We sell drives and motors online to small machine builders, who put them on feed axes, pick-and-place arms and belt drives. They need a 750 W AC servo motor with a keyed shaft and incremental position feedback. It must bolt into the common 80 mm machine face and run from the 200 V drive that we already sell. Axes start and stop all day, so a light rotor matters more than holding torque; a brake isn't needed. Parcels get dropped and motors get lifted by their leads, and a broken lead means a return.

The leads are about 300 mm long and fit our extension cables: a one-row, four-way Universal MATE-N-LOK for power and a ten-way Mini-Fit Jr. for feedback. At power-up the drive reads the rotor's commutation position over the three signal pairs, then counts.

The maker is a medium-sized motor firm with machining, winding, presswork and assembly. Its regional suppliers cast, forge, extrude, mould, sinter, weld, plate and make circuit boards.

| Need | Target or limit |
|---|---|
| Output | 2.39 N m at 3000 rpm; 7.2 N m peak; 4500 rpm top speed |
| Drive | 200 V; 5 A continuous, 14 A peak |
| Rotor inertia | At most 1.3 × 10⁻⁴ kg m² |
| Shaft load | 340 N radial at mid-key, 98 N inward; 30,000 h bearing fatigue life at 3000 rpm |
| Machine face | 80 mm square; pilot 70 h7, 3 mm high; four 6.6 mm holes on 90 mm; square to shaft within 0.08 mm |
| Shaft end | 19 h6, 35 mm out; key 6 × 6 × 25; M6 thread |
| Room | 155 mm behind the face; 60 mm from axis on the lead side |
| Mass | At most 2.8 kg |
| Feedback | 2500 lines and index, 5 V, RS-422 |
| Surroundings | 40 °C air; IP65 except shaft passage and plugs |
| Winding | At most 155 °C; 1500 V test to earth |
| Lead pull | 80 N |
| Volume, cost | 20,000 a year; about 85 euros to make |

---

## What the shaft and the drive ask

At 3000 rpm, 2.39 N m × 314 rad/s gives 750 W. The drive's 5 A means at least 0.48 N m/A, and its 200 V caps the constant from above at 4500 rpm.

The radial load acts 20.5 mm in front of the mounting face. With bearing centres 10 and 85.5 mm behind it, the front bearing carries 340 × 106 / 75.5 = 477 N and the rear one 137 N. The 98 N inward push must reach the flange without moving the rotor.

## Torque without a heavy rotor

| Choice | Taken | Alternative and why it loses |
|---|---|---|
| Rotor | 41.2 mm across, 48 mm active length | At 50 mm and equal torque, the length falls with D² but inertia rises with D⁴. The active part grows from about 0.7 to 1.0 × 10⁻⁴, and the total passes 1.3 × 10⁻⁴ |
| Housing | Extruded frame between two cast shields | In a one-piece cast pot, 1.5° of draft over 62 mm shifts each side by 1.6 mm, against a frame wall of 2 mm |
| Feedback | Encoder with its own bearings | A disc straight on the motor shaft sees that shaft move under load; one count is only 0.009 mm at the track |

Eight poles of surface magnets turn inside twelve wound teeth. Cogging repeats every 15°, so two magnet rows are set 7.5° apart to cancel its main part. The inertia adds up, in kg mm², to 32 for the cores, 38 for the magnets, 18 for the shaft, 10 for the balance rings and about 9 for the rest: 1.07 × 10⁻⁴ kg m².

Each coil has 44 turns of 0.71 mm wire, four coils in series per phase, in star. I estimate 0.58 N m/A hot. Rated torque then takes 2.39 / 0.58 = 4.1 A, or about 4.2 A with friction. At 4500 rpm the line voltage is 0.58 / √3 × 471 = 158 V, and about 176 V with the winding's drop.

A magnet pulls outward with 0.0069 kg × 0.0185 m × 471² = 28 N at top speed. A 0.2 mm glass-fibre sleeve backs up the glue, because only 0.4 mm separates it from the teeth.

## Holding the stator in a hot frame

The stack is 0.1 mm larger than its 76 mm bore. At 150 °C the frame opens by about 0.23 mm, so the cold stack slides in. In service a hot aluminium frame gives back some 0.075 mm of the fit, so retaining compound bonds the seat and a 3 mm pin backs it up. At peak torque the pin alone would carry 7.2 / 0.038 = 189 N, or 27 MPa in shear.

Four M4 screws clamp frame and shields. At 2.5 kN each, friction holds 4 × 2500 × 0.1 × 0.0425 = 42.5 N m. Spigots with 0.02 mm of nominal play set the bearings in line.

## Bearings that take a push

The 19 mm shaft leads to a 20 mm bearing bore. The preload works against the push, but even if they added up, a 6204 would see only about 0.56 × 477 + 2 × 143 = 553 N. With a rating of 12.7 kN that is some 67,000 h at 3000 rpm. A 6004 would be slimmer, with less than half the life.

The wave washer behind the rear 6202 presses with 45 N, less than the 98 N push. A steel plate therefore clamps the front outer ring, while the rear outer ring slides as the shaft grows. Bending in the C45 shaft is about 13 MPa at the front bearing, so the standard shaft end sets its size.

## Reading 10,000 counts a turn

A glass disc with 2500 lines, index and commutation tracks sits on a hub in two 6801 bearings. At 4500 rpm it gives 75 × 2500 = 187.5 kHz. One screw draws the hub onto the shaft's tail. A 0.3 mm leaf spring stops the housing from turning but lets it follow the shaft endwise; its slots allow 8° of trim each way.

## Leads that get pulled

Each jacket carries a crimped ferrule, trapped between two collars in a moulded outlet. Pull stops there, before the terminals. A rubber grommet under each outlet seals both the joint and the cable. The power cores run unbroken to the winding. The earth core has the most slack, so it is the last to take a pull. Both leads are drawn about 300 mm long, with the two plugs that the extension cables need.

O-rings of 1 mm cord, squeezed by 25 %, seal the three body joints.

## Twenty thousand a year

The cost aim decides for dies and moulds, with machining only on working faces. Shields turned from solid would waste most of the block.

| Pieces | Material | Process and what it asks |
|---|---|---|
| Shields, encoder cover | Aluminium A380 | Die cast; draft, 0.5 mm stock on turned faces |
| Frame | Aluminium 6063-T6 | Extruded with its screw holes, sawn, bored, painted |
| Laminations | Electrical steel M400-50A | Stamped, 0.5 mm |
| Slot liners, wedges | PET | Constant sections cut to length |
| End insulators | PBT-GF30 V0 | Moulded; parted at the stack's face |
| Shaft | Steel C45 | Turned, milled, ground; reliefs at three seats |
| Rotor cores | Sintered steel | Pressed along the axis |
| Balance rings, encoder hub | Brass C360 | Turned |
| Encoder housing | Aluminium 6061-T6 | Turned from bar |
| Dust ring | PBT-GF30 | Moulded |
| Outlets | PA6-GF30 V0 | Moulded; open below for the core |
| Grommets | NBR | Moulded, with a slide for the bush |
| Bearing plate | Steel S355 | Stamped, zinc plated |
| Encoder spring | Stainless 301 | Stamped and formed |
| Label | PET | Die cut |
| Connection ring, encoder board | FR4 | Etched and routed |

Bearings, seal, O-rings, screws, magnets, wire, disc, emitter, terminals and plugs are bought.

## Order of assembly and service

1. Stack and insulate the laminations, wind the coils, slide in the wedges and solder on the connection ring. Shrink the stator into the pinned frame.
2. Build the rotor and press on its bearings.
3. Thread the power cores through the rear shield, solder them with the shield held off, then close it.
4. Clamp the rotor into the front shield, lower the stator over it in a jig, tighten the body screws and fit the power outlet.
5. Fit the encoder, set its angle against the locked rotor, plug it in and close the cover.
6. Fit the shaft seal and key.

For service, two screws release the cover, and the same screws jack it off its O-ring. The signal cores have enough slack to lay the cover aside before unplugging.

## Check against the brief

| Target | Verdict |
|---|---|
| Rated torque, top speed | To be tested; estimated 4.2 A and about 176 V |
| 7.2 N m within 14 A | To be tested; estimated 13.4 A hot. Coils of 40 turns of 0.75 mm wire would take 14.7 A, so each has 44 of 0.71 mm: 14.7 × 40 / 44 = 13.4 A. On paper there is room for 46; a trial winding must show that the 44 fit, that the hot motor reaches its peak and that the cold one, with its stronger magnets, reaches top speed |
| Inertia | Met: 1.07 × 10⁻⁴ kg m², limit 1.3 × 10⁻⁴ |
| Shaft load, life | Met for fatigue: 67,000 h against 30,000 h; grease life to be tested. Hold against the inward push not shown, see below |
| Machine face, shaft end | Sizes met; squareness to be tested, estimated 0.04 mm |
| Room | Met: 137 mm long of 155, 52 mm to the power outlet's top of 60 |
| Mass | Met: 2.5 kg, limit 2.8 kg |
| Feedback | 2500 lines and index met; signals to be tested. The board still needs its detector and RS-422 driver, which must also send the commutation position over the three pairs at power-up; they aren't in the model yet |
| IP65 | To be tested |
| Winding heat | To be tested; estimated 124 to 140 °C |
| 1500 V | To be tested on every motor |
| Lead pull | To be tested |
| Dropped parcels | To be tested, once the packing is designed |
| Cost | Not costed; to be worked out against about 85 euros before release. Castings, extrusion, stampings and sintered cores serve it |

These points stay open:

- An unpowered motor holds no load, so a raised pick-and-place arm can fall on someone when the power goes. Any axis that can sink needs a spring-applied brake of its own, which the machine builder fits. The instructions packed with each motor must open with this: "This motor has no brake. Fit a spring-applied brake to any axis that can sink, or its load falls when the power goes."
- The inward push passes from shaft to front inner ring by the press fit alone. At its loosest that is 0.002 mm; its hold, less what roughness takes, must be worked out, and the ring bonded if it can't bear 98 N.
- The PET and PBT must be bought in grades rated for the winding's heat, which ordinary grades may not bear.
- The balance holes take little putty, so the rotor parts must already run true; how true is to be worked out from what the holes can correct.

design.py (build123d, millimetres) builds the pieces and their assembly, and ends with product, the parts list, where each made piece names the folder of its shop programs. Its other words: bodies: what moves as one, the first standing still; joins: how the copies of a body hold; joints: a tree, each at 0 in the pose drawn; flexible: thin and springy; cables: drawn only; order: each copy with the way it comes from, and how far; show: about six seconds of the product at work; stands: false if it is held, hung or bolted down; mounted: what a wall, door or bench holds; in_place: wound, tied or threaded where it sits; yearly: how many are made in a year; spec: the ratings, loads, sizes and flows of such a product; drives: what moves each axis; tools: tool points with their payload; tolerances: datums, sizes and fits that matter, by piece. Part 1 of 2:

FILE: design.py
"""750 W AC servo motor with an 80 mm flange, a keyed shaft and an incremental encoder.

Round pieces lie about z, with z = 0 at the mounting face, +z to the rear and +y to the cable side.
"""

import functools
from math import atan2, cos, degrees, hypot, radians, sin, sqrt, tan

from build123d import *


# ---- Body section
SQUARE = 80
HALF = SQUARE / 2
FLAT = 53  # width of each flat between the corner notches
EDGE_R = 3
NOTCH_R = 5.3
DRAFT = 1.5  # outside of the die castings
CORE_DRAFT = 2.5  # inside of the die castings
STOCK = 0.5  # on cast faces that are turned

# ---- Stations along the axis
FLANGE_T = 8
FRAME_Z0 = 17.5
FRAME_Z1 = 79.5
POCKET_Z = 84.5  # seats of the body screws
COVER_Z = 91
EAR_Z = 96
PAD_Z = 136
END_Z = 137

# ---- Mounting face: 80 frame, pilot 70 h7, four holes on a 90 circle
FLANGE_CORNER = 5
PILOT_D = 69.98
PILOT_H = 3
MOUNT_PCD = 90
MOUNT_HOLE_D = 6.6

# ---- Screws round the body
SCREW_PCD = 85
SCREW_ANGLE = 32  # from the middle of a flat
BODY_HOLE_D = 4.4
BODY_TAP_DEPTH = 8.5
POCKET_R = 4.2
SPRING_WASHER_T = 1.2
PLAIN_WASHER = (4.3, 7.9, 0.5)  # ISO 7092, in the middle of its tolerance
COVER_TAP_DEPTH = 6.5
M3_CLEAR = 3.4
M25_CLEAR = 2.8
M2_CLEAR = 2.2
TAPS = {2: (0.4, 1.6), 2.5: (0.45, 2.05), 3: (0.5, 2.5), 4: (0.7, 3.3), 5: (0.8, 4.2), 6: (1, 5)}  # pitch, tap drill
DRILL_POINT = 140

# ---- Spigots and their O-rings
LEAD_IN = 0.5
SMALL_BORE = 75  # front of the frame, and the cover
STATOR_BORE = 76
STRETCHED_BORE = STATOR_BORE + 0.04  # the frame's rear end, once the stack is shrunk in
SPIGOT_PLAY = 0.02  # in the frame, where the spigots set the bearings in line
COVER_PLAY = 0.04
SPIGOT_L = 3.5
CORD = 1
GROOVE_W = 1.3
GROOVE_DEPTH = 0.75  # under the bore
GROOVE_AT = 0.9  # from the joint face

# ---- Bearings and shaft seal: bore, outside, width
FRONT_BEARING = (20, 47, 14)
REAR_BEARING = (15, 35, 11)
HUB_BEARING = (12, 21, 5)
SEAL = (20, 30, 4)
K5 = 0.01  # seats that carry an inner ring
FRONT_BEARING_Z = 3
REAR_BEARING_Z = 80
SEAL_Z = -2.8
LEDGE_R = 12.5  # the seal goes in from outside, against this ledge
LEDGE_Z = (SEAL_Z + SEAL[2], FRONT_BEARING_Z - 0.7)
PLATE_Z = FRONT_BEARING_Z + FRONT_BEARING[2]
BOSS_Z = PLATE_Z - 0.2  # the outer ring stands proud at its least width too, so that the plate clamps it
WAVE_Z = REAR_BEARING_Z + REAR_BEARING[2]
WAVE_GAP = 1.5
PLATE_T = 1.52
PLATE_D = 64
PLATE_BORE = 42
PLATE_PCD = 55
PLATE_COUNTERBORE = (M3_CLEAR, 2)  # diameter and depth, over each thread: the screws stretch over 1.2 diameters
PLATE_TAP_DEPTH = 9.5

# ---- Inside of the shields
ROOM_R = 35.3
REAR_ROOM_R = 35.6
RIB_T = 2.4
FIRST_RIB = 15
FRONT_BOSS_R = 26.5
PLATE_RIB_W = (9, RIB_T)  # the three ribs that take the plate's screws, at the bearing's bore and at the wall: 1.5 beside each counterbore
FRONT_FLOOR_Z = 0.5
REAR_BOSS_R = 20.5
REAR_FLOOR_Z = 91.5
REAR_BACK_Z = COVER_Z + 4
REAR_HOLE_D = 14
POST_X = 29.5
POST_D = 7
POST_Z = 103
POST_TAP_DEPTH = 6.5
EARTH_R = 28
EARTH_ANGLE = 130  # its boss clears the encoder's spring over the whole trim
EARTH_TAP_DEPTH = 6
WINDOW_Z = 83.6
WINDOW = (15, 6)
SEAT_W = 30

# ---- Encoder cover
COVER_D = 79
COVER_DRAFT = 0.7
COVER_CORE_DRAFT = 1.3
COVER_WALL = 2.5
DOME_R = 10
EAR_INSET = 0.2
PAD_W = 36
PAD_TOP = HALF - EAR_INSET
PAD_CORNER_R = 4.5
PAD_EDGE_R = 1.2
LEAD_HOLE_D = 8.5

# ---- Cable outlets; each lies with its origin between its two screws
OUTLET_W = 28
OUTLET_WALL = 1.5
OUTLET_DRAFT = 1
OUTLET_SCREW_X = 11.3
OUTLET_SEAT = 4.2  # height of the screw heads' seats
OUTLET_BORE = 5.4
OUTLET_FOOT_D = 4.8
OUTLET_TAP_DEPTH = 4.6
GASKET_T = 1
GASKET_RIM = 2.1  # under the outlet's wall
GASKET_GAP = 1.6  # the rim is squeezed by 24 %
BUSH_FOOT = 0.8  # rubber under each round bush
BUSH_SQUEEZE = 0.25
BUSH_GRIP = 1.6  # its length inside the outlet
LINING_T = 1
LINING_L = 5
CORE_PITCH = 2.8  # of the power cores in the window
WELL = (12.4, 3.6, 1)  # in the plug, where the cores finish their bend
POWER_Z = 82.5
POWER_FRONT = -15.5
POWER_BACK = 5.5
POWER_H = 12
POWER_ROUND = 4
POWER_CABLE_D = 8
POWER_BUSH_D = 9.8
POWER_NOSE = 1.5
POWER_RECESS_GAP = 3.6  # where a screw's recess opens to the side
SIGNAL_Z = 133
SIGNAL_FRONT = -11
SIGNAL_BACK = 4  # leaves a wall of about 1.2 behind the screws
SIGNAL_ROUND = 2.5
SIGNAL_SLANT = 7.5
SIGNAL_H = 10
SIGNAL_CABLE_D = 6
SIGNAL_BUSH_D = 7.8
SIGNAL_NOSE = 2.5
SIGNAL_RECESS_GAP = 4.8
SIGNAL_SHIFT = 1.1  # of the cable, forward from the middle of its slant
SIGNAL_HOLE = (2, -4.2)
SIGNAL_FLAT = PAD_Z - PAD_EDGE_R - SIGNAL_Z  # where the pad's flat ends behind the screws

# ---- Cord grips: a ferrule is crimped on each jacket, and lies between two collars of the outlet
POWER_FERRULE = (7, 8.4, 4)  # across the flats inside and outside, length
SIGNAL_FERRULE = (5.2, 6.6, 3)
FERRULE_CORNER_R = 0.6
FERRULE_PLAY = 0.1
FERRULE_DRAFT = 0.5
GRIP_WALL = 1.1
FERRULE_AT = BUSH_GRIP + GRIP_WALL + FERRULE_PLAY  # behind the outlet's mouth

# ---- Shaft: end 19 h6 with a key to DIN 6885
SHAFT_D = 18.99
SHAFT_L = 35
SHOULDER_Z = -5.4  # a hub with a chamfer of 1.5 stops here, 0.9 short of the pilot
SEAL_TRACK_D = SEAL[0] - 0.1  # within the h11 of DIN 3760; the front bearing passes over it untouched
KEY = (25, 6, 6)
KEY_Z = -20.5
KEY_SEAT = 3.5
KEYWAY_W = KEY[1] - 0.03  # P9
KEY_ANGLE = 15
END_TAP_DEPTH = 12
COLLAR_D = 25
CORE_BORE = 22
PRESS = 0.04
NECK_D = 13
NECK_Z = 96
TAIL_D = 8
TAIL_Z = 110
TAIL_TAP_DEPTH = 10
RELIEF = (1.3, 0.3)  # width and depth of the grinding reliefs

# ---- Stator: 12 teeth
TEETH = 12
TOOTH_PITCH = 360 / TEETH
SHEET_T = 0.5
SHEETS = 96
STACK_Z0 = 27
STACK_L = SHEETS * SHEET_T
STACK_Z1 = STACK_Z0 + STACK_L
SHRINK_FIT = 0.1  # a hot frame takes most of it back, so the seat is bonded as well, and a pin backs it up
AIR_BORE = 42
TOOTH_W = 5.8
TIP_X = 22.3  # back of the tooth tip
YOKE_R = 33.9
SLOT_MOUTH = 2.8
SLOT_R = 0.7
PIN = (3, 4)
PIN_R = 36.8  # its inner end
PIN_Z = 71  # under the power outlet
PIN_ANGLE = 75
PIN_HOLE_D = 2.98
PIN_SPOT = (3.175, 40.8)  # spot face on the slanting flat: diameter, radius of its floor
NOTCH_W = PIN[0] + 0.3
NOTCH_ROOT = PIN_R - 0.1
NOTCH_CORNER_R = 0.3
NOTCHES = 3  # behind teeth; they line the sheets up, and one slides over the pin
END_SHEETS = 4  # at each end; their wider slots take the insulators' skirts
SKIRT_T = 0.8
END_SLOT_WIDER = SKIRT_T + 0.05
SKIRT_L = END_SHEETS * SHEET_T - 0.1
LINER_T = 0.32
LINER_OVER = 1
LINER_GAP = 2.4  # between its lips, which stand over the tooth tips
WEDGE_T = 0.6
WEDGE_PLAY = 0.2
WEDGE_OVER = 2
CAP_T = 1.2
CAP_H = 5.5
CAP_WALL = 1.2
CAP_DRAFT = 0.7
COIL_X = 23.5  # the turns begin behind the wedge
NEEDLE_LANE = 2.1
WIRE_D = 0.71  # 0.789 at most over the enamel
START_R = 31.8
FINISH_R = 25
FIRST_TOOTH = 255  # the coil that the U lead feeds
RING_Z = STACK_Z1 + CAP_H
RING_T = 1.6
RING_R = (21.5, 34.5)
COIL_HOLE_D = 0.95
TERMINAL_HOLE_D = 1.5
TERMINALS = {phase: (START_R, FIRST_TOOTH + (k - 0.5) * TOOTH_PITCH) for k, phase in enumerate("UVW")}  # radius, angle: across from the window
CORE_D = 1.8  # core of 0.75 mm2 in ETFE, for 150 C

# ---- Rotor: 8 poles in two rows
POLES = 8
SKEW = 7.5
CORE_R = 16.6
ROW_L = 24
CORE_RIB = (1.3, 0.8)
GLUE = 0.03
CROWN_R = 20.4
MAGNET_EDGE = 1.5
MAGNET_ANGLE = 39.5
SLEEVE_T = 0.2
BALANCE_D = 39
BALANCE_BORE = CORE_BORE - 0.02  # brass grows more than the shaft
BALANCE_T = 3
BALANCE_PCD = 31
BALANCE_HOLE_D = 3
ROTOR_Z0 = STACK_Z0 - BALANCE_T
ROTOR_Z1 = STACK_Z0 + 2 * ROW_L + BALANCE_T

# ---- Encoder
HOUSING_Z0 = 98
HOUSING_Z1 = 110
HOUSING_D = 46
HOUSING_BOSS_D = 34
HOUSING_FLANGE_T = 4.5
HOUSING_LIP = 1
HOUSING_SHOULDER = 2
HOUSING_PCD = 27.5
HOUSING_TAP_DEPTH = 5.5
HUB_BEARING_Z = HOUSING_Z0 + HOUSING_SHOULDER
BOND_PLAY = 0.02  # the thin rings are bonded, not pressed
HUB_COLLAR_D = 14.5
HUB_FLANGE_D = 20
HUB_FLOOR_T = 3.5
HUB_SOCKET_D = 7.6
HUB_HOLE_D = 4.3
HUB_NOSE_Z = 118.5
HUB_NOSE_D = 11.5
HUB_SLOT = (2.4, 2)  # width and depth, for a pin spanner
DISC_Z = 116.5
DISC = (13, 33.2, 1)
TRACK_R = 14.5
DUST_D = 44
DUST_WALL = 1.5
DUST_H = 10
BOARD_Z = HOUSING_Z1 + DUST_H
BOARD_T = 1.6
BOARD_HOLE_D = HUB_NOSE_D + 1
BOARD_PCD = 39
BOARD_SCREW_ANGLE = 60
EMITTER = (4.7, 4)  # TO-46 can with a lens
DUST_SHELF = 1.8  # underside of the emitter's holder; the ring's parting line and gate lie here, above the housing's lip
EMITTER_Z = HOUSING_Z1 + DUST_SHELF
EMITTER_LEAD_R = 19
EMITTER_PITCH = 2.54
EMITTER_HOLE_D = 0.7
SOCKET_X = -16.5  # middle of the encoder's socket; its mouth faces -x
SPRING_T = 0.3
SPRING_BEND_R = 1.8
SPRING_LEG_Y = 23.5  # the feet's bends clear the posts over the whole trim
SPRING_END_Y = 33.5
SPRING_W = 16
SPRING_CORNER_R = 2
SPRING_RING = (15, 36)
SPRING_SLOT_ANGLE = 16

LABEL = (25, 36, 0.1)
LABEL_R = 1
LABEL_Z = 48

LOW = (Align.CENTER, Align.CENTER, Align.MIN)
HIGH = (Align.CENTER, Align.CENTER, Align.MAX)


def polar(r, angle):
    return r * cos(radians(angle)), r * sin(radians(angle))


def slope(angle):
    return tan(radians(angle))


BODY_SCREWS = [polar(SCREW_PCD / 2, a + s * SCREW_ANGLE) for a in (90, 270) for s in (-1, 1)]
COVER_SCREWS = [polar(SCREW_PCD / 2, a - SCREW_ANGLE) for a in (0, 180)]
JACK_HOLES = [polar(SCREW_PCD / 2, a + SCREW_ANGLE) for a in (0, 180)]  # the cover's own screws push it off its O-ring here
EAR_CORNERS = COVER_SCREWS + JACK_HOLES
MOUNT_HOLES = [polar(MOUNT_PCD / 2, a) for a in range(45, 360, 90)]
PLATE_SCREWS = [polar(PLATE_PCD / 2, FIRST_RIB + a) for a in range(0, 360, 120)]
BOARD_SCREWS = [polar(BOARD_PCD / 2, BOARD_SCREW_ANGLE + a) for a in (0, 180)]
SPRING_SCREWS = [(0, s * HOUSING_PCD / 2) for s in (-1, 1)]
POSTS = [(s * POST_X, 0) for s in (-1, 1)]
EARTH_AT = polar(EARTH_R, EARTH_ANGLE)
TOOTH_ANGLES = [FIRST_TOOTH + k * TOOTH_PITCH for k in range(TEETH)]

PIN_SEAT = Plane((*polar(PIN_R, PIN_ANGLE), PIN_Z), x_dir=(0, 0, 1), z_dir=(*polar(1, PIN_ANGLE), 0))

# The seats of the two outlets: x to the right, y to the rear, z out of the motor
POWER_SEAT = Plane((0, HALF, POWER_Z), x_dir=(-1, 0, 0), z_dir=(0, 1, 0))
SIGNAL_SEAT = Plane((0, PAD_TOP - (SIGNAL_Z - COVER_Z) * slope(COVER_DRAFT), SIGNAL_Z), x_dir=(-1, 0, 0), z_dir=(0, 1, slope(COVER_DRAFT)))
# Where each cable leaves its outlet: z runs out along the cable, y out of the motor
POWER_MOUTH = Plane((0, POWER_FRONT, BUSH_FOOT + POWER_BUSH_D / 2), x_dir=(1, 0, 0), z_dir=(0, -1, 0))
SLANT_MIDDLE = Vector((SIGNAL_SLANT - OUTLET_W) / 2, SIGNAL_FRONT + SIGNAL_SLANT / 2, BUSH_FOOT + SIGNAL_BUSH_D / 2)
SIGNAL_MOUTH = Plane(SLANT_MIDDLE + polar(SIGNAL_SHIFT, -45), x_dir=(1, -1, 0), z_dir=(-1, -1, 0))


# ---------------------------------------------------------------- shared features


def turned(profile, radius=0):
    """The solid of an (r, z) outline turned about z; radius rounds the corners between its two ends."""
    ends = (min(z for _, z in profile), max(z for _, z in profile))
    with BuildPart() as solid:
        with BuildSketch(Plane.XZ) as outline:
            with BuildLine():
                Polyline(*profile, close=True)
            make_face()
            if radius:
                fillet([v for v in outline.vertices() if v.X > 0 and ends[0] + 0.01 < v.Y < ends[1] - 0.01], radius)
        revolve(axis=Axis.Z)
    return solid.part


def drill_depth(size, depth):
    """Full-diameter depth of the drilled hole under a thread."""
    return round(depth + 1.6 * TAPS[size][0], 1)


def tapped(size, depth):
    """A blind thread that goes down from z = 0, with the drilled hole under it."""
    r, deep = TAPS[size][1] / 2, drill_depth(size, depth)
    return turned([(0, 0.5), (size / 2, 0.5), (size / 2, -depth), (r, -depth), (r, -deep), (0, -deep - r / slope(DRILL_POINT / 2))])


def core_pin(d, depth):
    """A cored hole that goes down from z = 0."""
    with BuildPart() as pin:
        Cone(d / 2 - depth * slope(CORE_DRAFT), d / 2, depth, align=HIGH)
        fillet(level(pin, -depth), 0.6)
    return pin.part


def spigot(bore, z, way, play=SPIGOT_PLAY):
    """Outline of a spigot with its O-ring groove, from the joint face at z to its tip."""
    r, root = (bore - play) / 2, bore / 2 - GROOVE_DEPTH
    steps = [(r, 0), (r, GROOVE_AT), (root, GROOVE_AT), (root, GROOVE_AT + GROOVE_W), (r, GROOVE_AT + GROOVE_W), (r, SPIGOT_L - LEAD_IN), (r - LEAD_IN, SPIGOT_L)]
    return [(radius, z + way * along) for radius, along in steps]


def body_section():
    """The square with its four corners notched for the mounting screws."""
    with BuildSketch() as section:
        RectangleRounded(SQUARE, FLAT, EDGE_R)
        RectangleRounded(FLAT, SQUARE, EDGE_R)
        fillet([v for v in section.vertices() if abs(abs(v.X) - abs(v.Y)) < 0.01], NOTCH_R)
    return section.sketch


def drafted(sketch, height, angle):
    """The sketch, raised from z = 0 with its sides leaning in."""
    with BuildPart() as block:
        extrude(sketch, amount=height)
        draft([f for f in block.faces() if abs(f.normal_at().Z) < 0.1], Plane.XY, angle)
    return block.part


def level(part, z):
    """The edges that lie at height z."""
    return part.edges().filter_by(lambda e: abs(e.bounding_box().min.Z - z) < 0.01 and e.bounding_box().size.Z < 0.01)


# ---------------------------------------------------------------- housing

BEYOND = SQUARE  # a radius outside every casting
SEAL_BORE = [(SEAL[1] / 2 + LEAD_IN, -PILOT_H), (SEAL[1] / 2, LEAD_IN - PILOT_H), (SEAL[1] / 2, LEDGE_Z[0]), (LEDGE_R, LEDGE_Z[0])]
FRONT_FACE = [SEAL_BORE[0], (PILOT_D / 2 - LEAD_IN, -PILOT_H), (PILOT_D / 2, LEAD_IN - PILOT_H), (PILOT_D / 2, 0)]
FRONT_BORES = [
    (ROOM_R, FRAME_Z0 + SPIGOT_L), (ROOM_R, BOSS_Z),
    (FRONT_BEARING[1] / 2 + LEAD_IN, BOSS_Z), (FRONT_BEARING[1] / 2, BOSS_Z - LEAD_IN), (FRONT_BEARING[1] / 2, FRONT_BEARING_Z),
    (PLATE_BORE / 2, FRONT_BEARING_Z), (PLATE_BORE / 2, LEDGE_Z[1]), (LEDGE_R, LEDGE_Z[1]),
]


@functools.cache
def front_shield_casting():
    """As it leaves the die, which parts at the back of the flange plate."""
    top, nose, boss = FRAME_Z0 + SPIGOT_L + STOCK, -PILOT_H - STOCK, BOSS_Z + STOCK
    with BuildPart() as casting:
        with BuildSketch(Plane.XY.offset(FLANGE_T)) as plate:
            Rectangle(SQUARE, SQUARE)
            chamfer(plate.vertices(), FLANGE_CORNER)
            fillet(plate.vertices(), 1.5)
        extrude(amount=-FLANGE_T - STOCK, taper=DRAFT)
        with BuildSketch(Plane.XY.offset(FLANGE_T)):
            add(body_section())
        extrude(amount=FRAME_Z0 + STOCK - FLANGE_T, taper=DRAFT)
        pilot, ring = PILOT_D / 2 + 0.4, SMALL_BORE / 2 + 0.4
        add(turned([(0, nose), (pilot, nose), (pilot + 0.2, -STOCK), (pilot + 2, -STOCK), (ring + 1.5, FRAME_Z0 + STOCK), (ring + 0.2, FRAME_Z0 + STOCK), (ring, top), (0, top)], 0.6))
        # Cored bores for the bearing and the seal
        bearing, seal, ledge = FRONT_BEARING[1] / 2, SEAL[1] / 2, LEDGE_Z[0] - STOCK
        add(turned([(0, top), (ROOM_R - 0.2, top), (ROOM_R - 0.45, boss), (bearing - 0.25, boss), (bearing - 0.85, FRONT_BEARING_Z + STOCK), (LEDGE_R - 0.4, FRONT_BEARING_Z + STOCK),
                    (LEDGE_R - 0.55, ledge), (seal - 0.55, ledge), (seal - 0.3, nose), (0, nose)], 0.55), mode=Mode.SUBTRACT)
        # Six pockets leave the bearing boss, its ribs and three screw bosses
        with BuildPart(mode=Mode.SUBTRACT) as pockets:
            with BuildSketch(Plane.XY.offset(boss)) as sectors:
                Circle(ROOM_R - 1.1)
                Circle(FRONT_BOSS_R, mode=Mode.SUBTRACT)
                with PolarLocations(FRONT_BOSS_R, 6, FIRST_RIB):
                    Rectangle(20, RIB_T, mode=Mode.SUBTRACT)
                with PolarLocations(0, 3, FIRST_RIB):
                    flank = [(bearing, PLATE_RIB_W[0] / 2), (ROOM_R, PLATE_RIB_W[1] / 2)]
                    Polygon(*[(x, -y) for x, y in flank], *flank[::-1], align=None, mode=Mode.SUBTRACT)
                fillet(sectors.vertices(), 2.2)
            extrude(amount=FRONT_FLOOR_Z - boss, taper=CORE_DRAFT)
            fillet(level(pockets, FRONT_FLOOR_Z), 1)
        # Core pins thin the heavy corners from both sides
        with Locations(*[(x, y, FRAME_Z0 + STOCK) for x, y in BODY_SCREWS]):
            add(core_pin(TAPS[4][1] - 0.2, BODY_TAP_DEPTH), mode=Mode.SUBTRACT)
        with Locations(*[(x, y, FRAME_Z0 + STOCK) for x, y in EAR_CORNERS]):
            add(core_pin(4.2, 11), mode=Mode.SUBTRACT)
        with Locations(*[Location((x, y, -STOCK), (180, 0, 0)) for x, y in BODY_SCREWS + EAR_CORNERS]):
            add(core_pin(4.6, 5.5), mode=Mode.SUBTRACT)
        with Locations(*[(x, y, FLANGE_T) for x, y in MOUNT_HOLES]):
            add(core_pin(MOUNT_HOLE_D - 0.4, FLANGE_T + STOCK + 1), mode=Mode.SUBTRACT)
    return casting.part


def make_front_shield():
    with BuildPart() as shield:
        add(front_shield_casting())
        add(turned([*FRONT_FACE, (BEYOND, 0), (BEYOND, FRAME_Z0), *spigot(SMALL_BORE, FRAME_Z0, 1), *FRONT_BORES, *SEAL_BORE[:0:-1]]), mode=Mode.INTERSECT)
        with Locations(*MOUNT_HOLES):
            Cylinder(MOUNT_HOLE_D / 2, FLANGE_T, align=LOW, mode=Mode.SUBTRACT)
        with Locations(*[(x, y, FRAME_Z0) for x, y in BODY_SCREWS]):
            add(tapped(4, BODY_TAP_DEPTH), mode=Mode.SUBTRACT)
        with Locations(*[(x, y, BOSS_Z) for x, y in PLATE_SCREWS]):
            add(tapped(3, PLATE_TAP_DEPTH), mode=Mode.SUBTRACT)
            Cylinder(PLATE_COUNTERBORE[0] / 2, PLATE_COUNTERBORE[1], align=HIGH, mode=Mode.SUBTRACT)
    return shield.part


FRAME_BORES = [
    (STATOR_BORE / 2 + LEAD_IN, FRAME_Z1), (STATOR_BORE / 2, FRAME_Z1 - 2 * LEAD_IN), (STATOR_BORE / 2, STACK_Z0),
    (SMALL_BORE / 2, STACK_Z0), (SMALL_BORE / 2, FRAME_Z0 + LEAD_IN), (SMALL_BORE / 2 + LEAD_IN, FRAME_Z0),
]  # the stator stops on the step


def make_frame():
    with BuildPart() as frame:
        with BuildSketch(Plane.XY.offset(FRAME_Z0)):
            add(body_section())
            with Locations(*BODY_SCREWS):
                Circle(BODY_HOLE_D / 2, mode=Mode.SUBTRACT)
        extrude(amount=FRAME_Z1 - FRAME_Z0)
        add(turned([(0, FRAME_Z1), *FRAME_BORES, (0, FRAME_Z0)]), mode=Mode.SUBTRACT)
        with Locations(PIN_SEAT):
            Cylinder(PIN_HOLE_D / 2, 2 * PIN[1], align=LOW, mode=Mode.SUBTRACT)
            with Locations((0, 0, PIN_SPOT[1] - PIN_R)):
                Cylinder(PIN_SPOT[0] / 2, PIN[1], align=LOW, mode=Mode.SUBTRACT)
    return frame.part


REAR_SEAT_R = REAR_BEARING[1] / 2 + 0.005  # H6: the outer ring slides
REAR_BORES = [(REAR_SEAT_R + LEAD_IN, FRAME_Z1), (REAR_SEAT_R, FRAME_Z1 + LEAD_IN), (REAR_SEAT_R, WAVE_Z + WAVE_GAP), (REAR_HOLE_D / 2, WAVE_Z + WAVE_GAP), (REAR_HOLE_D / 2, REAR_BACK_Z)]


@functools.cache
def rear_shield_casting():
    """As it leaves the die, which parts at the seats of the body screws."""
    face, nose = FRAME_Z1 - STOCK, FRAME_Z1 - SPIGOT_L - STOCK
    screw_x, screw_y = BODY_SCREWS[0]
    with BuildPart() as casting:
        with BuildSketch(Plane.XY.offset(POCKET_Z)):
            add(body_section())
        extrude(amount=face - POCKET_Z, taper=DRAFT)
        # Behind the parting: the same section, less a pocket for each screw head
        with BuildSketch(mode=Mode.PRIVATE) as back:
            RectangleRounded(SQUARE, FLAT, EDGE_R)
            Rectangle(FLAT, 2 * (screw_y - POCKET_R))
            RectangleRounded(2 * (screw_x - POCKET_R), SQUARE, 0.6)
            corner = lambda x, y: [v for v in back.vertices() if hypot(abs(v.X) - x, abs(v.Y) - y) < 0.01]
            fillet(corner(screw_x - POCKET_R, screw_y - POCKET_R), POCKET_R)
            fillet(corner(FLAT / 2, screw_y - POCKET_R), 0.5)
            fillet(corner(FLAT / 2, FLAT / 2), NOTCH_R - 0.6)
        with Locations((0, 0, POCKET_Z)):
            add(drafted(back.sketch, COVER_Z + STOCK - POCKET_Z, DRAFT))
        add(turned([(0, nose), (STATOR_BORE / 2 + 0.4, nose), (STATOR_BORE / 2 + 0.6, FRAME_Z1), (0, FRAME_Z1)]))
        add(turned([(0, COVER_Z), (SMALL_BORE / 2 + 0.5, COVER_Z), (SMALL_BORE / 2 + 0.3, REAR_BACK_Z), (0, REAR_BACK_Z)]))
        # Stock for the flat seat of the power outlet
        for end in (face, COVER_Z + STOCK):
            with BuildSketch(Plane.XY.offset(POCKET_Z)):
                with Locations((0, HALF + STOCK)):
                    RectangleRounded(SEAT_W, 2, 0.5, align=(Align.CENTER, Align.MAX))
            extrude(amount=end - POCKET_Z, taper=DRAFT)
        # Posts for the encoder's spring, and the boss of the earth screw
        with BuildSketch(Plane.XY.offset(REAR_BACK_Z)):
            with Locations(*POSTS):
                Circle(POST_D / 2 + 0.3)
        extrude(amount=POST_Z - REAR_BACK_Z, taper=CORE_DRAFT)
        with BuildSketch(Plane.XY.offset(REAR_BACK_Z)):
            with Locations(EARTH_AT):
                Circle(POST_D / 2)
        extrude(amount=5.5, taper=CORE_DRAFT)
        fillet(level(casting, REAR_BACK_Z).filter_by(lambda e: e.length < 4 * POST_D), 0.8)
        # Room for the winding's end round the bearing boss
        with BuildPart(mode=Mode.SUBTRACT) as room:
            deep = REAR_FLOOR_Z - nose
            add(turned([(0, nose), (REAR_ROOM_R, nose), (REAR_ROOM_R - deep * slope(CORE_DRAFT), REAR_FLOOR_Z), (REAR_BOSS_R + 0.55, REAR_FLOOR_Z), (REAR_BOSS_R, face), (0, face)]))
            fillet(level(room, REAR_FLOOR_Z).filter_by(GeomType.CIRCLE), 1.5)
        with BuildSketch(Plane.XY.offset(REAR_FLOOR_Z)):
            with PolarLocations(27.7, 4):
                Rectangle(15.6, RIB_T)
        extrude(amount=-3, taper=2 * CORE_DRAFT)
        fillet(casting.edges(Select.NEW), 0.6)
        with Locations(*[Location((x, y, face), (180, 0, 0)) for x, y in EAR_CORNERS]):
            add(core_pin(4.2, 3), mode=Mode.SUBTRACT)
        with Locations(*[(x, y, POCKET_Z) for x, y in BODY_SCREWS]):
            add(core_pin(BODY_HOLE_D - 0.4, POCKET_Z - face + 1), mode=Mode.SUBTRACT)
        seat, hole = REAR_BEARING[1] / 2, REAR_HOLE_D / 2
        add(turned([(0, face), (seat - 0.25, face), (seat - 0.85, WAVE_Z + WAVE_GAP - STOCK), (hole - 0.3, WAVE_Z + WAVE_GAP - STOCK), (hole - 0.6, REAR_BACK_Z), (0, REAR_BACK_Z)], 0.6), mode=Mode.SUBTRACT)
    return casting.part


def make_rear_shield():
    with BuildPart() as shield:
        add(rear_shield_casting())
        front, back = spigot(STRETCHED_BORE, FRAME_Z1, -1), spigot(SMALL_BORE, COVER_Z, 1, COVER_PLAY)
        inside, outside = REAR_ROOM_R - 2, back[-1][0] - 0.5
        add(turned([(inside, FRAME_Z1), (inside, front[-1][1]), *front[::-1], (BEYOND, FRAME_Z1), (BEYOND, COVER_Z), *back, (outside, REAR_BACK_Z), (outside, POST_Z + 1),
                    (REAR_HOLE_D / 2, POST_Z + 1), *REAR_BORES[::-1]]), mode=Mode.INTERSECT)
        with Locations(*[(x, y, FRAME_Z1) for x, y in BODY_SCREWS]):
            Cylinder(BODY_HOLE_D / 2, POCKET_Z - FRAME_Z1, align=LOW, mode=Mode.SUBTRACT)
        with Locations(*[(x, y, COVER_Z) for x, y in COVER_SCREWS]):
            add(tapped(3, COVER_TAP_DEPTH), mode=Mode.SUBTRACT)
        with Locations(*[(x, y, POST_Z) for x, y in POSTS]):
            add(tapped(3, POST_TAP_DEPTH), mode=Mode.SUBTRACT)
        with Locations(Location((*EARTH_AT, REAR_FLOOR_Z), (180, 0, 0))):
            add(tapped(3, EARTH_TAP_DEPTH), mode=Mode.SUBTRACT)
        # The outlet's seat, level with the frame; the window for the power cores; the outlet's screws
        with Locations(POWER_SEAT):
            Box(SQUARE, SQUARE, 2 * STOCK, align=LOW, mode=Mode.SUBTRACT)
        with BuildSketch(POWER_SEAT):
            with Locations((0, WINDOW_Z - POWER_Z)):
                SlotOverall(*WINDOW)
        extrude(amount=-7, mode=Mode.SUBTRACT)
        with Locations(POWER_SEAT), GridLocations(2 * OUTLET_SCREW_X, 0, 2, 1):
            add(tapped(2.5, OUTLET_TAP_DEPTH), mode=Mode.SUBTRACT)
    return shield.part


COVER_BORE = [(SMALL_BORE / 2 + LEAD_IN, COVER_Z), (SMALL_BORE / 2, COVER_Z + LEAD_IN), (SMALL_BORE / 2, REAR_BACK_Z), (SMALL_BORE / 2 - 1.5, REAR_BACK_Z + 1.5)]


@functools.cache
def cover_casting():
    """As it leaves the die, which parts at the rim."""
    rim, r = COVER_Z - STOCK, COVER_D / 2
    with BuildPart() as casting:
        # Dome
        with BuildSketch(Plane.XY.offset(rim)):
            Circle(r)
        extrude(amount=END_Z - rim, taper=COVER_DRAFT)
        fillet(level(casting, END_Z), DOME_R)
        # Two ears, each with a screw and a jacking thread
        with BuildSketch(Plane.XY.offset(rim)) as ears:
            RectangleRounded(SQUARE - 2 * EAR_INSET, FLAT - 2 * EAR_INSET, EDGE_R - EAR_INSET)
            Circle(r - 0.3)
            fillet([v for v in ears.vertices() if abs(hypot(v.X, v.Y) - r + 0.3) < 0.01], NOTCH_R)
        extrude(amount=EAR_Z - rim, taper=DRAFT)
        # Flat pad on the cable side
        with BuildPart() as pad:
            with BuildSketch(Plane.XY.offset(rim)):
                with Locations((0, PAD_TOP + STOCK * slope(COVER_DRAFT))):
                    Rectangle(PAD_W + 0.6, 20, align=(Align.CENTER, Align.MAX))
            extrude(amount=PAD_Z - rim, taper=COVER_DRAFT)
            fillet(level(pad, PAD_Z).filter_by(lambda e: e.bounding_box().size.Y > 10), PAD_CORNER_R)
            fillet([e for e in pad.faces().sort_by(Axis.Y)[-1].edges() if e.center().Z > rim + 1], PAD_EDGE_R)
        beside = lambda e: abs(abs(e.center().X) - PAD_W / 2) < 0.4 and e.length > 20 and hypot(e.center().X, e.center().Y) < r
        fillet(casting.edges().filter_by(beside), 1)
        # Room for the encoder, with a bay under the lead's hole
        with BuildPart(mode=Mode.SUBTRACT) as room:
            roof = END_Z - COVER_WALL
            with BuildSketch(Plane.XY.offset(rim)):
                Circle(r - COVER_WALL + 0.1)
            extrude(amount=roof - rim, taper=COVER_CORE_DRAFT)
            fillet(level(room, roof), DOME_R - COVER_WALL)
            with BuildSketch(Plane.XY.offset(roof - 15)):
                with Locations((-SIGNAL_HOLE[0], r - COVER_WALL - 1.3)):
                    RectangleRounded(13, 12, 2, align=(Align.CENTER, Align.MAX))
            extrude(amount=13.7, taper=2 * COVER_CORE_DRAFT)
    return casting.part


def make_encoder_cover():
    with BuildPart() as cover:
        add(cover_casting())
        add(turned([(0, COVER_Z - 1), (BEYOND, COVER_Z - 1), (BEYOND, COVER_Z), *COVER_BORE, (0, COVER_BORE[-1][1])]), mode=Mode.SUBTRACT)
        with Locations(*[(x, y, COVER_Z) for x, y in COVER_SCREWS]):
            Cylinder(M3_CLEAR / 2, EAR_Z - COVER_Z, align=LOW, mode=Mode.SUBTRACT)
        with Locations(*[(x, y, COVER_Z) for x, y in JACK_HOLES]):  # M3
            Cylinder(3 / 2, EAR_Z - COVER_Z, align=LOW, mode=Mode.SUBTRACT)
        with Locations(SIGNAL_SEAT):
            with Locations((*SIGNAL_HOLE, 0.5)):
                Cylinder(LEAD_HOLE_D / 2, 7, align=HIGH, mode=Mode.SUBTRACT)
            with GridLocations(2 * OUTLET_SCREW_X, 0, 2, 1):
                add(tapped(2.5, OUTLET_TAP_DEPTH), mode=Mode.SUBTRACT)
    return cover.part


def make_bearing_plate():
    with BuildPart() as plate:
        with BuildSketch():
            Circle(PLATE_D / 2)
            Circle(PLATE_BORE / 2, mode=Mode.SUBTRACT)
            with Locations(*PLATE_SCREWS):
                Circle(M3_CLEAR / 2, mode=Mode.SUBTRACT)
        extrude(amount=PLATE_T)
    return plate.part


def make_label():
    with BuildPart() as label:
        with BuildSketch():
            RectangleRounded(LABEL[0], LABEL[1], LABEL_R)
        extrude(amount=LABEL[2])
    return label.part


# ---------------------------------------------------------------- cable outlets


def power_plan():
    with BuildSketch() as plan:
        with Locations((0, POWER_FRONT)):
            Rectangle(OUTLET_W, POWER_BACK - POWER_FRONT, align=(Align.CENTER, Align.MIN))
        fillet(plan.vertices().group_by(Axis.Y)[-1], POWER_ROUND)
        fillet(plan.vertices().group_by(Axis.Y)[0], 1)
    return plan.sketch


def signal_plan():
    with BuildSketch() as plan:
        with Locations((0, SIGNAL_FRONT)):
            Rectangle(OUTLET_W, SIGNAL_BACK - SIGNAL_FRONT, align=(Align.CENTER, Align.MIN))
        chamfer(plan.vertices().group_by(Axis.Y)[0], SIGNAL_SLANT)
        fillet([v for v in plan.vertices() if v.Y < 0], 0.8)
        fillet(plan.vertices().group_by(Axis.Y)[-1], SIGNAL_ROUND)
    return plan.sketch


def arch(mouth, width, inward, outward, down):
    """A round-topped block about the cable that leaves by this mouth, with drafted sides."""
    r, lean = width / 2, slope(2 * OUTLET_DRAFT)
    with BuildPart() as block:
        with BuildSketch(mouth.offset(-inward)):
            with BuildLine():
                Polyline((r, 0), (r + down * lean, -down), (-r - down * lean, -down), (-r, 0))
                ThreePointArc((-r, 0), (0, r), (r, 0))
            make_face()
        extrude(amount=inward + outward, dir=mouth.z_dir)
    return block.part


def bush_arch(mouth, bush_d):
    """The opening in an outlet's wall: smaller than the bush, which it squeezes onto the cable."""
    return arch(mouth, bush_d - 2 * BUSH_SQUEEZE, BUSH_GRIP, 1, bush_d)


def jacket_depth(ferrule):
    """How far a jacket runs into its outlet: through the bush, the ferrule and both collars."""
    return FERRULE_AT + ferrule[2] + FERRULE_PLAY + GRIP_WALL


def with_cord_grip(room, mouth, ferrule):
    """The room, less a saddle over the jacket. Its two collars bite into the jacket and stop the ferrule both ways, and its flats keep it from turning."""
    bore, flats, length = ferrule
    r, end, down = flats / 2 + FERRULE_PLAY, jacket_depth(ferrule), mouth.origin.Z
    floor = Plane((mouth.origin.X, mouth.origin.Y, GASKET_GAP), x_dir=mouth.x_dir)  # y runs in along the jacket
    with BuildPart() as hollow:
        add(room)
        with BuildSketch(floor):
            RectangleRounded(2 * (r + GRIP_WALL), end, 0.5, align=(Align.CENTER, Align.MIN))
        extrude(amount=POWER_H, taper=-OUTLET_DRAFT, mode=Mode.SUBTRACT)
        add(arch(mouth, bore + 2 * FERRULE_PLAY, end + 0.3, 0, down))
        with BuildPart():
            with BuildSketch(floor):
                with Locations((0, FERRULE_AT + length / 2)):
                    RectangleRounded(2 * r, length + 2 * FERRULE_PLAY, 0.2)
            extrude(amount=POWER_H, taper=FERRULE_DRAFT)
            with BuildSketch(mouth) as gable:
                apex = r / cos(radians(30))
                Polygon((0, apex), (-flats, apex - flats * slope(30)), (-flats, -down), (flats, -down), (flats, apex - flats * slope(30)), align=None)
                fillet(gable.vertices().group_by(Axis.Y)[-1], FERRULE_CORNER_R)
            extrude(amount=-end, mode=Mode.INTERSECT)
    return hollow.part


def screw_recesses(height, gap):
    """What the two screws of an outlet need: a hole, and a recess that opens to the side."""
    with BuildPart() as recesses:
        with BuildSketch(Plane.XY.offset(OUTLET_SEAT)):
            with Locations((OUTLET_SCREW_X, 0)):
                Circle(OUTLET_BORE / 2)
                Rectangle(4, gap, align=(Align.MIN, Align.CENTER))
        extrude(amount=height, taper=-OUTLET_DRAFT)
        with Locations((OUTLET_SCREW_X, 0)):
            Cone(M25_CLEAR / 2, M25_CLEAR / 2 + 0.05, OUTLET_SEAT, align=LOW)
        mirror(about=Plane.YZ)
    return recesses.part


def feet_plan(play=0.0):
    """The two rear corners, where an outlet stands on feet; their heels keep the gasket from tipping it."""
    r = OUTLET_FOOT_D / 2 + play
    with BuildSketch() as corners:
        with Locations((OUTLET_SCREW_X - r, -r)):
            RectangleRounded(OUTLET_W, OUTLET_W, r, align=(Align.MIN, Align.MIN))
        mirror(about=Plane.YZ)
    return corners.sketch


def room_plan(right):
    """The inside of an outlet, from the corners of its right half."""
    with BuildSketch() as plan:
        Polygon(*right, *[(-x, y) for x, y in right[::-1]], align=None)
        fillet(plan.vertices(), 0.8)
    return plan.sketch


def power_room_plan():
    front, half = POWER_FRONT + OUTLET_WALL, OUTLET_W / 2 - OUTLET_WALL
    bay, boss = OUTLET_SCREW_X - OUTLET_BORE / 2 - OUTLET_WALL, -OUTLET_BORE / 2 - OUTLET_WALL
    return room_plan([(half, front), (half, boss), (bay, boss), (bay, POWER_BACK - OUTLET_WALL)])


def signal_room_plan():
    """Its slants lie beside the ferrule and behind the bush."""
    x, y, _ = SIGNAL_MOUTH.from_local_coords((-SIGNAL_FERRULE[1] / 2 - 2 * FERRULE_PLAY, 0, -OUTLET_WALL))
    front, back = SIGNAL_FRONT + OUTLET_WALL, SIGNAL_FLAT - OUTLET_WALL
    return room_plan([(-x - (y - front), front), (-x, y), (-x - (back - y), back)])


def power_outlet_room():
    with BuildPart() as room:
        with BuildSketch():
            add(power_room_plan())
        extrude(amount=POWER_H, taper=OUTLET_DRAFT)
        with BuildSketch(Plane.XZ):
            RectangleRounded(OUTLET_W - 2 * OUTLET_WALL + 0.2, 2 * (POWER_H - OUTLET_WALL), POWER_ROUND - OUTLET_WALL + 0.5)
        extrude(amount=-POWER_FRONT, both=True, mode=Mode.INTERSECT)
    return with_cord_grip(room.part, POWER_MOUTH, POWER_FERRULE)


def make_power_outlet():
    with BuildPart() as outlet:
        with BuildSketch(Plane.XY.offset(GASKET_GAP)):
            add(power_plan())
        extrude(amount=POWER_H, taper=OUTLET_DRAFT)
        # Rounded shoulders
        with BuildSketch(Plane.XZ):
            RectangleRounded(OUTLET_W + 0.2, 2 * POWER_H, POWER_ROUND + 0.5)
        extrude(amount=1 - POWER_FRONT, both=True, mode=Mode.INTERSECT)
        # Two feet limit the gasket's squeeze
        with BuildSketch():
            add(power_plan())
            add(feet_plan(), mode=Mode.INTERSECT)
        extrude(amount=GASKET_GAP)
        add(power_outlet_room(), mode=Mode.SUBTRACT)
        add(bush_arch(POWER_MOUTH, POWER_BUSH_D), mode=Mode.SUBTRACT)
        add(screw_recesses(POWER_H, POWER_RECESS_GAP), mode=Mode.SUBTRACT)
    return outlet.part


def encoder_outlet_room():
    roof = SIGNAL_H - OUTLET_WALL + 0.2
    with BuildPart() as room:
        add(drafted(signal_room_plan(), roof, OUTLET_DRAFT))
        fillet(level(room, roof), 0.5)
    return with_cord_grip(room.part, SIGNAL_MOUTH, SIGNAL_FERRULE)


def make_encoder_outlet():
    with BuildPart() as outlet:
        with BuildSketch(Plane.XY.offset(GASKET_GAP)):
            add(signal_plan())
        extrude(amount=SIGNAL_H - GASKET_GAP, taper=OUTLET_DRAFT)
        fillet(level(outlet, SIGNAL_H), 0.5)
        with BuildSketch():
            add(signal_plan())
            add(feet_plan(), mode=Mode.INTERSECT)
        extrude(amount=GASKET_GAP)
        add(encoder_outlet_room(), mode=Mode.SUBTRACT)
        add(bush_arch(SIGNAL_MOUTH, SIGNAL_BUSH_D), mode=Mode.SUBTRACT)
        add(screw_recesses(SIGNAL_H, SIGNAL_RECESS_GAP), mode=Mode.SUBTRACT)
    return outlet.part


def gasket(plan, room, mouth, bush_d, cable_d, nose):
    """A pad of 50 Shore A with a raised rim, and the cable's bush standing on its edge."""
    with BuildPart() as rubber:
        with BuildSketch():
            add(plan)
            add(feet_plan(0.15), mode=Mode.SUBTRACT)
        extrude(amount=GASKET_RIM)
        with BuildSketch(Plane.XY.offset(GASKET_T)):
            add(room)
        extrude(amount=GASKET_RIM, mode=Mode.SUBTRACT)
        add(arch(mouth, bush_d, BUSH_GRIP, 0, mouth.origin.Z))
        with Locations(mouth):
            Cone(bush_d / 2 - 0.05, bush_d / 2 - 0.15, nose, align=LOW)
            with Locations((0, 0, nose)):
                Cylinder(cable_d / 2, nose + BUSH_GRIP, align=HIGH, mode=Mode.SUBTRACT)
    return rubber.part


def make_power_grommet():
    with BuildPart() as grommet:
        add(gasket(power_plan(), power_room_plan(), POWER_MOUTH, POWER_BUSH_D, POWER_CABLE_D, POWER_NOSE))
        # The frame's joint runs under the pad, so a tight plug seals the window round each core
        with BuildSketch():
            with Locations((0, WINDOW_Z - POWER_Z)):
                SlotOverall(*[size + 2 * BUSH_SQUEEZE for size in WINDOW])
        extrude(amount=-LINING_L, taper=OUTLET_DRAFT)
        chamfer(level(grommet, -LINING_L), LEAD_IN)
        with BuildSketch(Plane.XY.offset(-WELL[2])):
            with Locations((0, WINDOW_Z - POWER_Z)):
                SlotOverall(*WELL[:2])
        extrude(amount=WELL[2] + GASKET_T, mode=Mode.SUBTRACT)
        with Locations((0, WINDOW_Z - POWER_Z, GASKET_T)), GridLocations(CORE_PITCH, 0, 4, 1):
            Cylinder(CORE_D / 2 - 0.1, GASKET_T + LINING_L, align=HIGH, mode=Mode.SUBTRACT)
    return grommet.part


def make_encoder_grommet():
    with BuildSketch() as plan:
        add(signal_plan())
        with Locations((0, SIGNAL_FLAT)):
            Rectangle(OUTLET_W, OUTLET_W, align=(Align.CENTER, Align.MIN), mode=Mode.SUBTRACT)
    with BuildPart() as grommet:
        add(gasket(plan.sketch, signal_room_plan(), SIGNAL_MOUTH, SIGNAL_BUSH_D, SIGNAL_CABLE_D, SIGNAL_NOSE))
        # A lining keeps the cores off the cover
        r, lean = LEAD_HOLE_D / 2, LINING_L * slope(OUTLET_DRAFT)
        with Locations(SIGNAL_HOLE):
            Cone(r - lean, r, LINING_L, align=HIGH)
            Cone(r - LINING_T + lean, r - LINING_T, LINING_L, align=HIGH, mode=Mode.SUBTRACT)
            Cylinder(r - LINING_T, GASKET_T, align=LOW, mode=Mode.SUBTRACT)
    return grommet.part


# ---------------------------------------------------------------- stator


def in_slot(x, y):
    """A point that is measured along and across a tooth, seen from the slot beside it, which lies along +x."""
    return tuple(Vector(x, y).rotate(Axis.Z, -TOOTH_PITCH / 2))[:2]


def beside_lane(x, lane):
    """How far from a tooth's middle, at x along it, a lane of this width in the middle of the slot begins."""
    return x * slope(TOOTH_PITCH / 2) - lane / 2 / cos(radians(TOOTH_PITCH / 2))


def slot_room(wider=0.0):
    """The slot that lies along +x, without its mouth; wider moves all its sides outward."""
    x, y, r = TIP_X - wider, TOOTH_W / 2 - wider, YOKE_R + wider
    lower = [in_slot(x, y), in_slot(sqrt(r * r - y * y), y)]
    upper = [(a, -b) for a, b in lower]
    with BuildSketch() as room:
        with BuildLine():
            Polyline(*lower[::-1], in_slot(x, beside_lane(x, 0)), *upper)
            ThreePointArc(upper[1], (r, 0), lower[1])
        make_face()
        fillet([v for v in room.vertices() if abs(v.Y) > 1], SLOT_R + wider)
    return room.sketch


def slot_mouth(width):
    with BuildSketch() as mouth:
        with Locations((TIP_X, 0)):
            Rectangle(5, width)
    return mouth.sketch


def lamination(wider):  # the strip is bought with its insulating and bonding varnish
    with BuildPart() as sheet:
        with BuildSketch():
            Circle((STATOR_BORE + SHRINK_FIT) / 2)
            Circle(AIR_BORE / 2, mode=Mode.SUBTRACT)
            with PolarLocations(0, TEETH, TOOTH_PITCH / 2):
                add(slot_room(wider), mode=Mode.SUBTRACT)
                add(slot_mouth(SLOT_MOUTH), mode=Mode.SUBTRACT)
            with PolarLocations(NOTCH_ROOT, NOTCHES):
                RectangleRounded(PIN[1], NOTCH_W, NOTCH_CORNER_R, align=(Align.MIN, Align.CENTER), mode=Mode.SUBTRACT)
        extrude(amount=SHEET_T)
    return sheet.part


def make_stator_lamination():
    return lamination(0)


def make_end_lamination():
    return lamination(END_SLOT_WIDER)


def make_slot_liner():
    with BuildPart() as liner:
        with BuildSketch():
            add(slot_room())
            add(slot_room(-LINER_T), mode=Mode.SUBTRACT)
            add(slot_mouth(LINER_GAP), mode=Mode.SUBTRACT)
        extrude(amount=STACK_L + 2 * LINER_OVER)
    return liner.part


def make_slot_wedge():
    """It slides in after winding. Its foot shuts the mouth and laps the liner's lips, 2.8 of creepage from coil to iron; its fin parts the two phases."""
    under, over, end = TIP_X + LINER_T, TIP_X + LINER_T + WEDGE_T, TOOTH_W / 2 + LINER_T + WEDGE_PLAY
    half = [in_slot(under, end), in_slot(over, end), in_slot(over, beside_lane(over, WEDGE_T)), (YOKE_R - LINER_T - WEDGE_PLAY, -WEDGE_T / 2)]
    with BuildPart() as wedge:
        with BuildSketch() as section:
            Polygon(in_slot(under, beside_lane(under, 0)), *half, *[(x, -y) for x, y in half[::-1]], align=None)
            fillet(section.vertices(), 0.25)
        extrude(amount=STACK_L + 2 * WEDGE_OVER)
    return wedge.part

def make_tooth_insulator():
    """The cap on one end of the stack: a saddle on each tooth, walls that keep the coils in, and a skirt in each slot.

    The skirts locate it, and the liners lap them: 3 of creepage from coil to iron.
    """
    lean, inside = CAP_H * slope(CAP_DRAFT), TIP_X - CAP_WALL
    half = [(inside, beside_lane(inside, SLOT_MOUTH)), (TIP_X, beside_lane(TIP_X, SLOT_MOUTH)), (TIP_X, TOOTH_W / 2), (COIL_X, TOOTH_W / 2)]
    with BuildPart() as tooth:
        with BuildSketch() as wall:
            Polygon(*[(x, -y) for x, y in half], *half[::-1], align=None)
            fillet([v for v in wall.vertices() if hypot(v.X - TIP_X, abs(v.Y) - TOOTH_W / 2) < 0.01], SLOT_R)
        extrude(amount=CAP_H, taper=CAP_DRAFT)
        with BuildSketch(Plane.YZ.offset(COIL_X - 0.3)) as saddle:
            Trapezoid(TOOTH_W, CAP_T, 88, align=(Align.CENTER, Align.MIN))
            fillet(saddle.vertices().group_by(Axis.Y)[-1], 0.9)
        extrude(amount=YOKE_R - COIL_X + 0.6)
    with BuildPart() as skirt:
        with BuildSketch():
            add(slot_room(SKIRT_T))
        extrude(amount=-SKIRT_L)
        chamfer(level(skirt, -SKIRT_L), 0.3)
        with BuildSketch():
            add(slot_room())
            add(slot_mouth(SLOT_MOUTH))
        extrude(amount=-SKIRT_L, mode=Mode.SUBTRACT)
    with BuildPart() as cap:
        add(turned([(YOKE_R, 0), (YOKE_R + CAP_WALL, 0), (YOKE_R + CAP_WALL - lean, CAP_H), (YOKE_R + lean, CAP_H)]))
        with PolarLocations(0, TEETH):
            add(tooth.part)
        with PolarLocations(0, TEETH, TOOTH_PITCH / 2):
            add(skirt.part)
    return cap.part


def make_coil():  # the turns are drawn as one solid
    """44 turns round one tooth, with the two wire ends standing up. Five layers have room for 12, 11, 11, 8 and 4, beside the winding needle's lane."""
    x0, x1 = COIL_X, YOKE_R - LINER_T
    width, length = TOOTH_W + 2 * LINER_T, STACK_L + 2 * CAP_T
    with BuildPart() as coil:
        for x, end in ((x0, 2.8), (x1, 4)):
            with BuildSketch(Plane.YZ.offset(x)):
                with Locations((0, STACK_L / 2)):
                    RectangleRounded(2 * beside_lane(x, NEEDLE_LANE), length + 2 * end, end + 0.6)
        loft(ruled=True)
        with BuildSketch(Plane.YZ.offset(x0)):
            with Locations((0, STACK_L / 2)):
                RectangleRounded(width, length, 0.2)
        extrude(amount=x1 - x0, mode=Mode.SUBTRACT)
        # The yoke is round, and so are the liners' corners
        with BuildSketch(Plane.XY.offset(-CAP_H)):
            Circle(x1)
        extrude(amount=STACK_L + 2 * CAP_H, mode=Mode.INTERSECT)
        with BuildSketch(Plane.XY.offset(-LINER_OVER)):
            with Locations((x1, 0)):
                Rectangle(4, width + 2 * SLOT_R)
            with PolarLocations(0, 2, -TOOTH_PITCH / 2, 2 * TOOTH_PITCH):
                add(slot_room(-LINER_T), mode=Mode.SUBTRACT)
        extrude(amount=STACK_L + 2 * LINER_OVER, mode=Mode.SUBTRACT)
        with Locations((START_R, 0, STACK_L + CAP_T + 1), (FINISH_R, 0, STACK_L + CAP_T + 1)):
            Cylinder(WIRE_D / 2, CAP_H - CAP_T + RING_T - 0.2, align=LOW)
    return coil.part


def make_connection_ring():
    with BuildPart() as ring:
        with BuildSketch():
            Circle(RING_R[1])
            Circle(RING_R[0], mode=Mode.SUBTRACT)
            with Locations(*[polar(r, a) for a in TOOTH_ANGLES for r in (START_R, FINISH_R)]):
                Circle(COIL_HOLE_D / 2, mode=Mode.SUBTRACT)
            with Locations(*[polar(*place) for place in TERMINALS.values()]):
                Circle(TERMINAL_HOLE_D / 2, mode=Mode.SUBTRACT)
        extrude(amount=RING_T)
    return ring.part


BARREL_L = 4
BARREL_H = 1.6


def make_phase_terminal():
    """Right-angle board-in terminal: the pin goes down, the crimp barrel lies along +x."""
    with BuildPart() as terminal:
        with Locations((0, 0, -RING_T - 0.8)):
            Cylinder(TERMINAL_HOLE_D / 2 - 0.1, RING_T + 1, align=LOW)
        with Locations((-0.8, 0, 0)):
            Box(BARREL_L + 0.8, 2, 0.6, align=(Align.MIN, Align.CENTER, Align.MIN))
        with BuildSketch(Plane.YZ.offset(1)):
            with Locations((0, BARREL_H)):
                Circle(CORE_D / 2 + 0.3)
                Circle(CORE_D / 2, mode=Mode.SUBTRACT)
        extrude(amount=BARREL_L - 1)
    return terminal.part


LUG_T = 0.8
LUG_L = 9


def make_earth_lug():
    with BuildPart() as lug:
        with BuildSketch():
            Circle(2.8)
            Rectangle(LUG_L, 2.4, align=(Align.MIN, Align.CENTER))
            Circle(1.6, mode=Mode.SUBTRACT)
        extrude(amount=LUG_T)
        with BuildSketch(Plane.YZ.offset(LUG_L / 2)):
            with Locations((0, LUG_T + CORE_D / 2)):
                Circle(CORE_D / 2 + 0.4)
                Circle(CORE_D / 2 - 0.05, mode=Mode.SUBTRACT)
        extrude(amount=LUG_L / 2)
    return lug.part


# ---------------------------------------------------------------- rotor

# Diameter, from, to
SHAFT_STEPS = [
    (SHAFT_D, -SHAFT_L, SHOULDER_Z),
    (SEAL_TRACK_D, SHOULDER_Z + 0.45, FRONT_BEARING_Z - 1),  # the shoulder has the 45 degrees of a hub's chamfer
    (FRONT_BEARING[0] + K5, FRONT_BEARING_Z - 0.4, PLATE_Z),
    (COLLAR_D, PLATE_Z, ROTOR_Z0),
    (CORE_BORE + PRESS, ROTOR_Z0, ROTOR_Z1),
    (REAR_BEARING[0] + 4, ROTOR_Z1, REAR_BEARING_Z),
    (REAR_BEARING[0] + K5, REAR_BEARING_Z, WAVE_Z + 0.5),
    (NECK_D, WAVE_Z + 0.5, NECK_Z),
    (TAIL_D - 0.02, NECK_Z, TAIL_Z),
]
COLLAR = 3  # the step that all others fall away from
RELIEVED = (2, 4, 6)  # the seats that have a relief at their shoulder


def shaft_profile(stock=lambda k: 0):
    """From the tip to the tail, with a lead-in on each step. stock: what step k keeps for grinding."""
    points = []
    for k, (d, z0, z1) in enumerate(SHAFT_STEPS):
        r, more, lead = d / 2, stock(k), 1 if k == 0 else 0.4
        points += [(r - lead, z0), (r + more, z0 + lead + more)] if k in (0, COLLAR) else [(r + more, z0)]
        points += [(r + more, z1 - lead - more), (r - lead, z1)] if k >= COLLAR else [(r + more, z1)]
    return points


def reliefs():
    """Root diameter, from, to."""
    steps = [(k, *SHAFT_STEPS[k]) for k in RELIEVED]
    return [(round(d - 2 * RELIEF[1], 1), *((z1 - RELIEF[0], z1) if k < COLLAR else (z0, z0 + RELIEF[0]))) for k, d, z0, z1 in steps]


def make_shaft():
    with BuildPart() as shaft:
        add(turned([(0, -SHAFT_L), *shaft_profile(), (0, TAIL_Z)]))
        for d, z0, z1 in reliefs():
            add(turned([(d / 2, z0), (COLLAR_D, z0), (COLLAR_D, z1), (d / 2, z1)]), mode=Mode.SUBTRACT)
        with BuildSketch(Plane.ZX.offset(SHAFT_D / 2 - KEY_SEAT)):
            with Locations((KEY_Z, 0)):
                SlotOverall(KEY[0], KEYWAY_W)
        extrude(amount=KEY[2], mode=Mode.SUBTRACT)
        # A thread and a 60 degree centre in each end
        for size, depth, end in ((6, END_TAP_DEPTH, Location((0, 0, -SHAFT_L), (180, 0, 0))), (4, TAIL_TAP_DEPTH, Location((0, 0, TAIL_Z)))):
            with Locations(end):
                add(tapped(size, depth), mode=Mode.SUBTRACT)
                Cone(0, size / 2 + 0.4, (size / 2 + 0.4) / slope(30), align=HIGH, mode=Mode.SUBTRACT)
    return shaft.part


def make_key():
    with BuildPart() as key:
        with BuildSketch():
            SlotOverall(KEY[0], KEY[1])
            Circle(1.5, mode=Mode.SUBTRACT)  # M3 jacking hole
        extrude(amount=KEY[2])
        chamfer(level(key, KEY[2]), 0.3)
    return key.part


def core_outline():
    with BuildSketch() as outline:
        Circle(CORE_R)
        with PolarLocations(CORE_R, POLES, 180 / POLES):
            RectangleRounded(2 * CORE_RIB[1], CORE_RIB[0], 0.3)
    return outline.sketch


def make_rotor_core():
    with BuildPart() as core:
        extrude(core_outline(), amount=ROW_L)
        Cylinder(CORE_BORE / 2, ROW_L, align=LOW, mode=Mode.SUBTRACT)
        chamfer([e for e in core.edges().filter_by(GeomType.CIRCLE) if abs(e.radius - CORE_BORE / 2) < 0.01], LEAD_IN)
    return core.part


def make_magnet():
    half, r = MAGNET_ANGLE / 2, CORE_R + GLUE
    with BuildPart() as magnet:
        with BuildSketch():
            with BuildLine():
                ThreePointArc(polar(r, -half), (r, 0), polar(r, half))
                Line(polar(r, half), polar(r + MAGNET_EDGE, half))
                ThreePointArc(polar(r + MAGNET_EDGE, half), (CROWN_R, 0), polar(r + MAGNET_EDGE, -half))
                Line(polar(r + MAGNET_EDGE, -half), polar(r, -half))
            make_face()
        extrude(amount=ROW_L)
    return magnet.part


def tube(bore, outside, length):
    with BuildPart() as ring:
        with BuildSketch():
            Circle(outside / 2)
            Circle(bore / 2, mode=Mode.SUBTRACT)
        extrude(amount=length)
    return ring.part


def make_magnet_sleeve():
    return tube(2 * CROWN_R, 2 * (CROWN_R + SLEEVE_T), 2 * ROW_L)


BALANCE_HOLES = [polar(BALANCE_PCD / 2, 360 / POLES * k) for k in range(POLES)]


def make_balance_ring():  # the holes take the balancing putty
    with BuildPart() as ring:
        add(tube(BALANCE_BORE, BALANCE_D, BALANCE_T))
        chamfer(level(ring, 0), 0.3)
        with Locations(*BALANCE_HOLES):
            Cylinder(BALANCE_HOLE_D / 2, BALANCE_T, align=LOW, mode=Mode.SUBTRACT)
    return ring.part
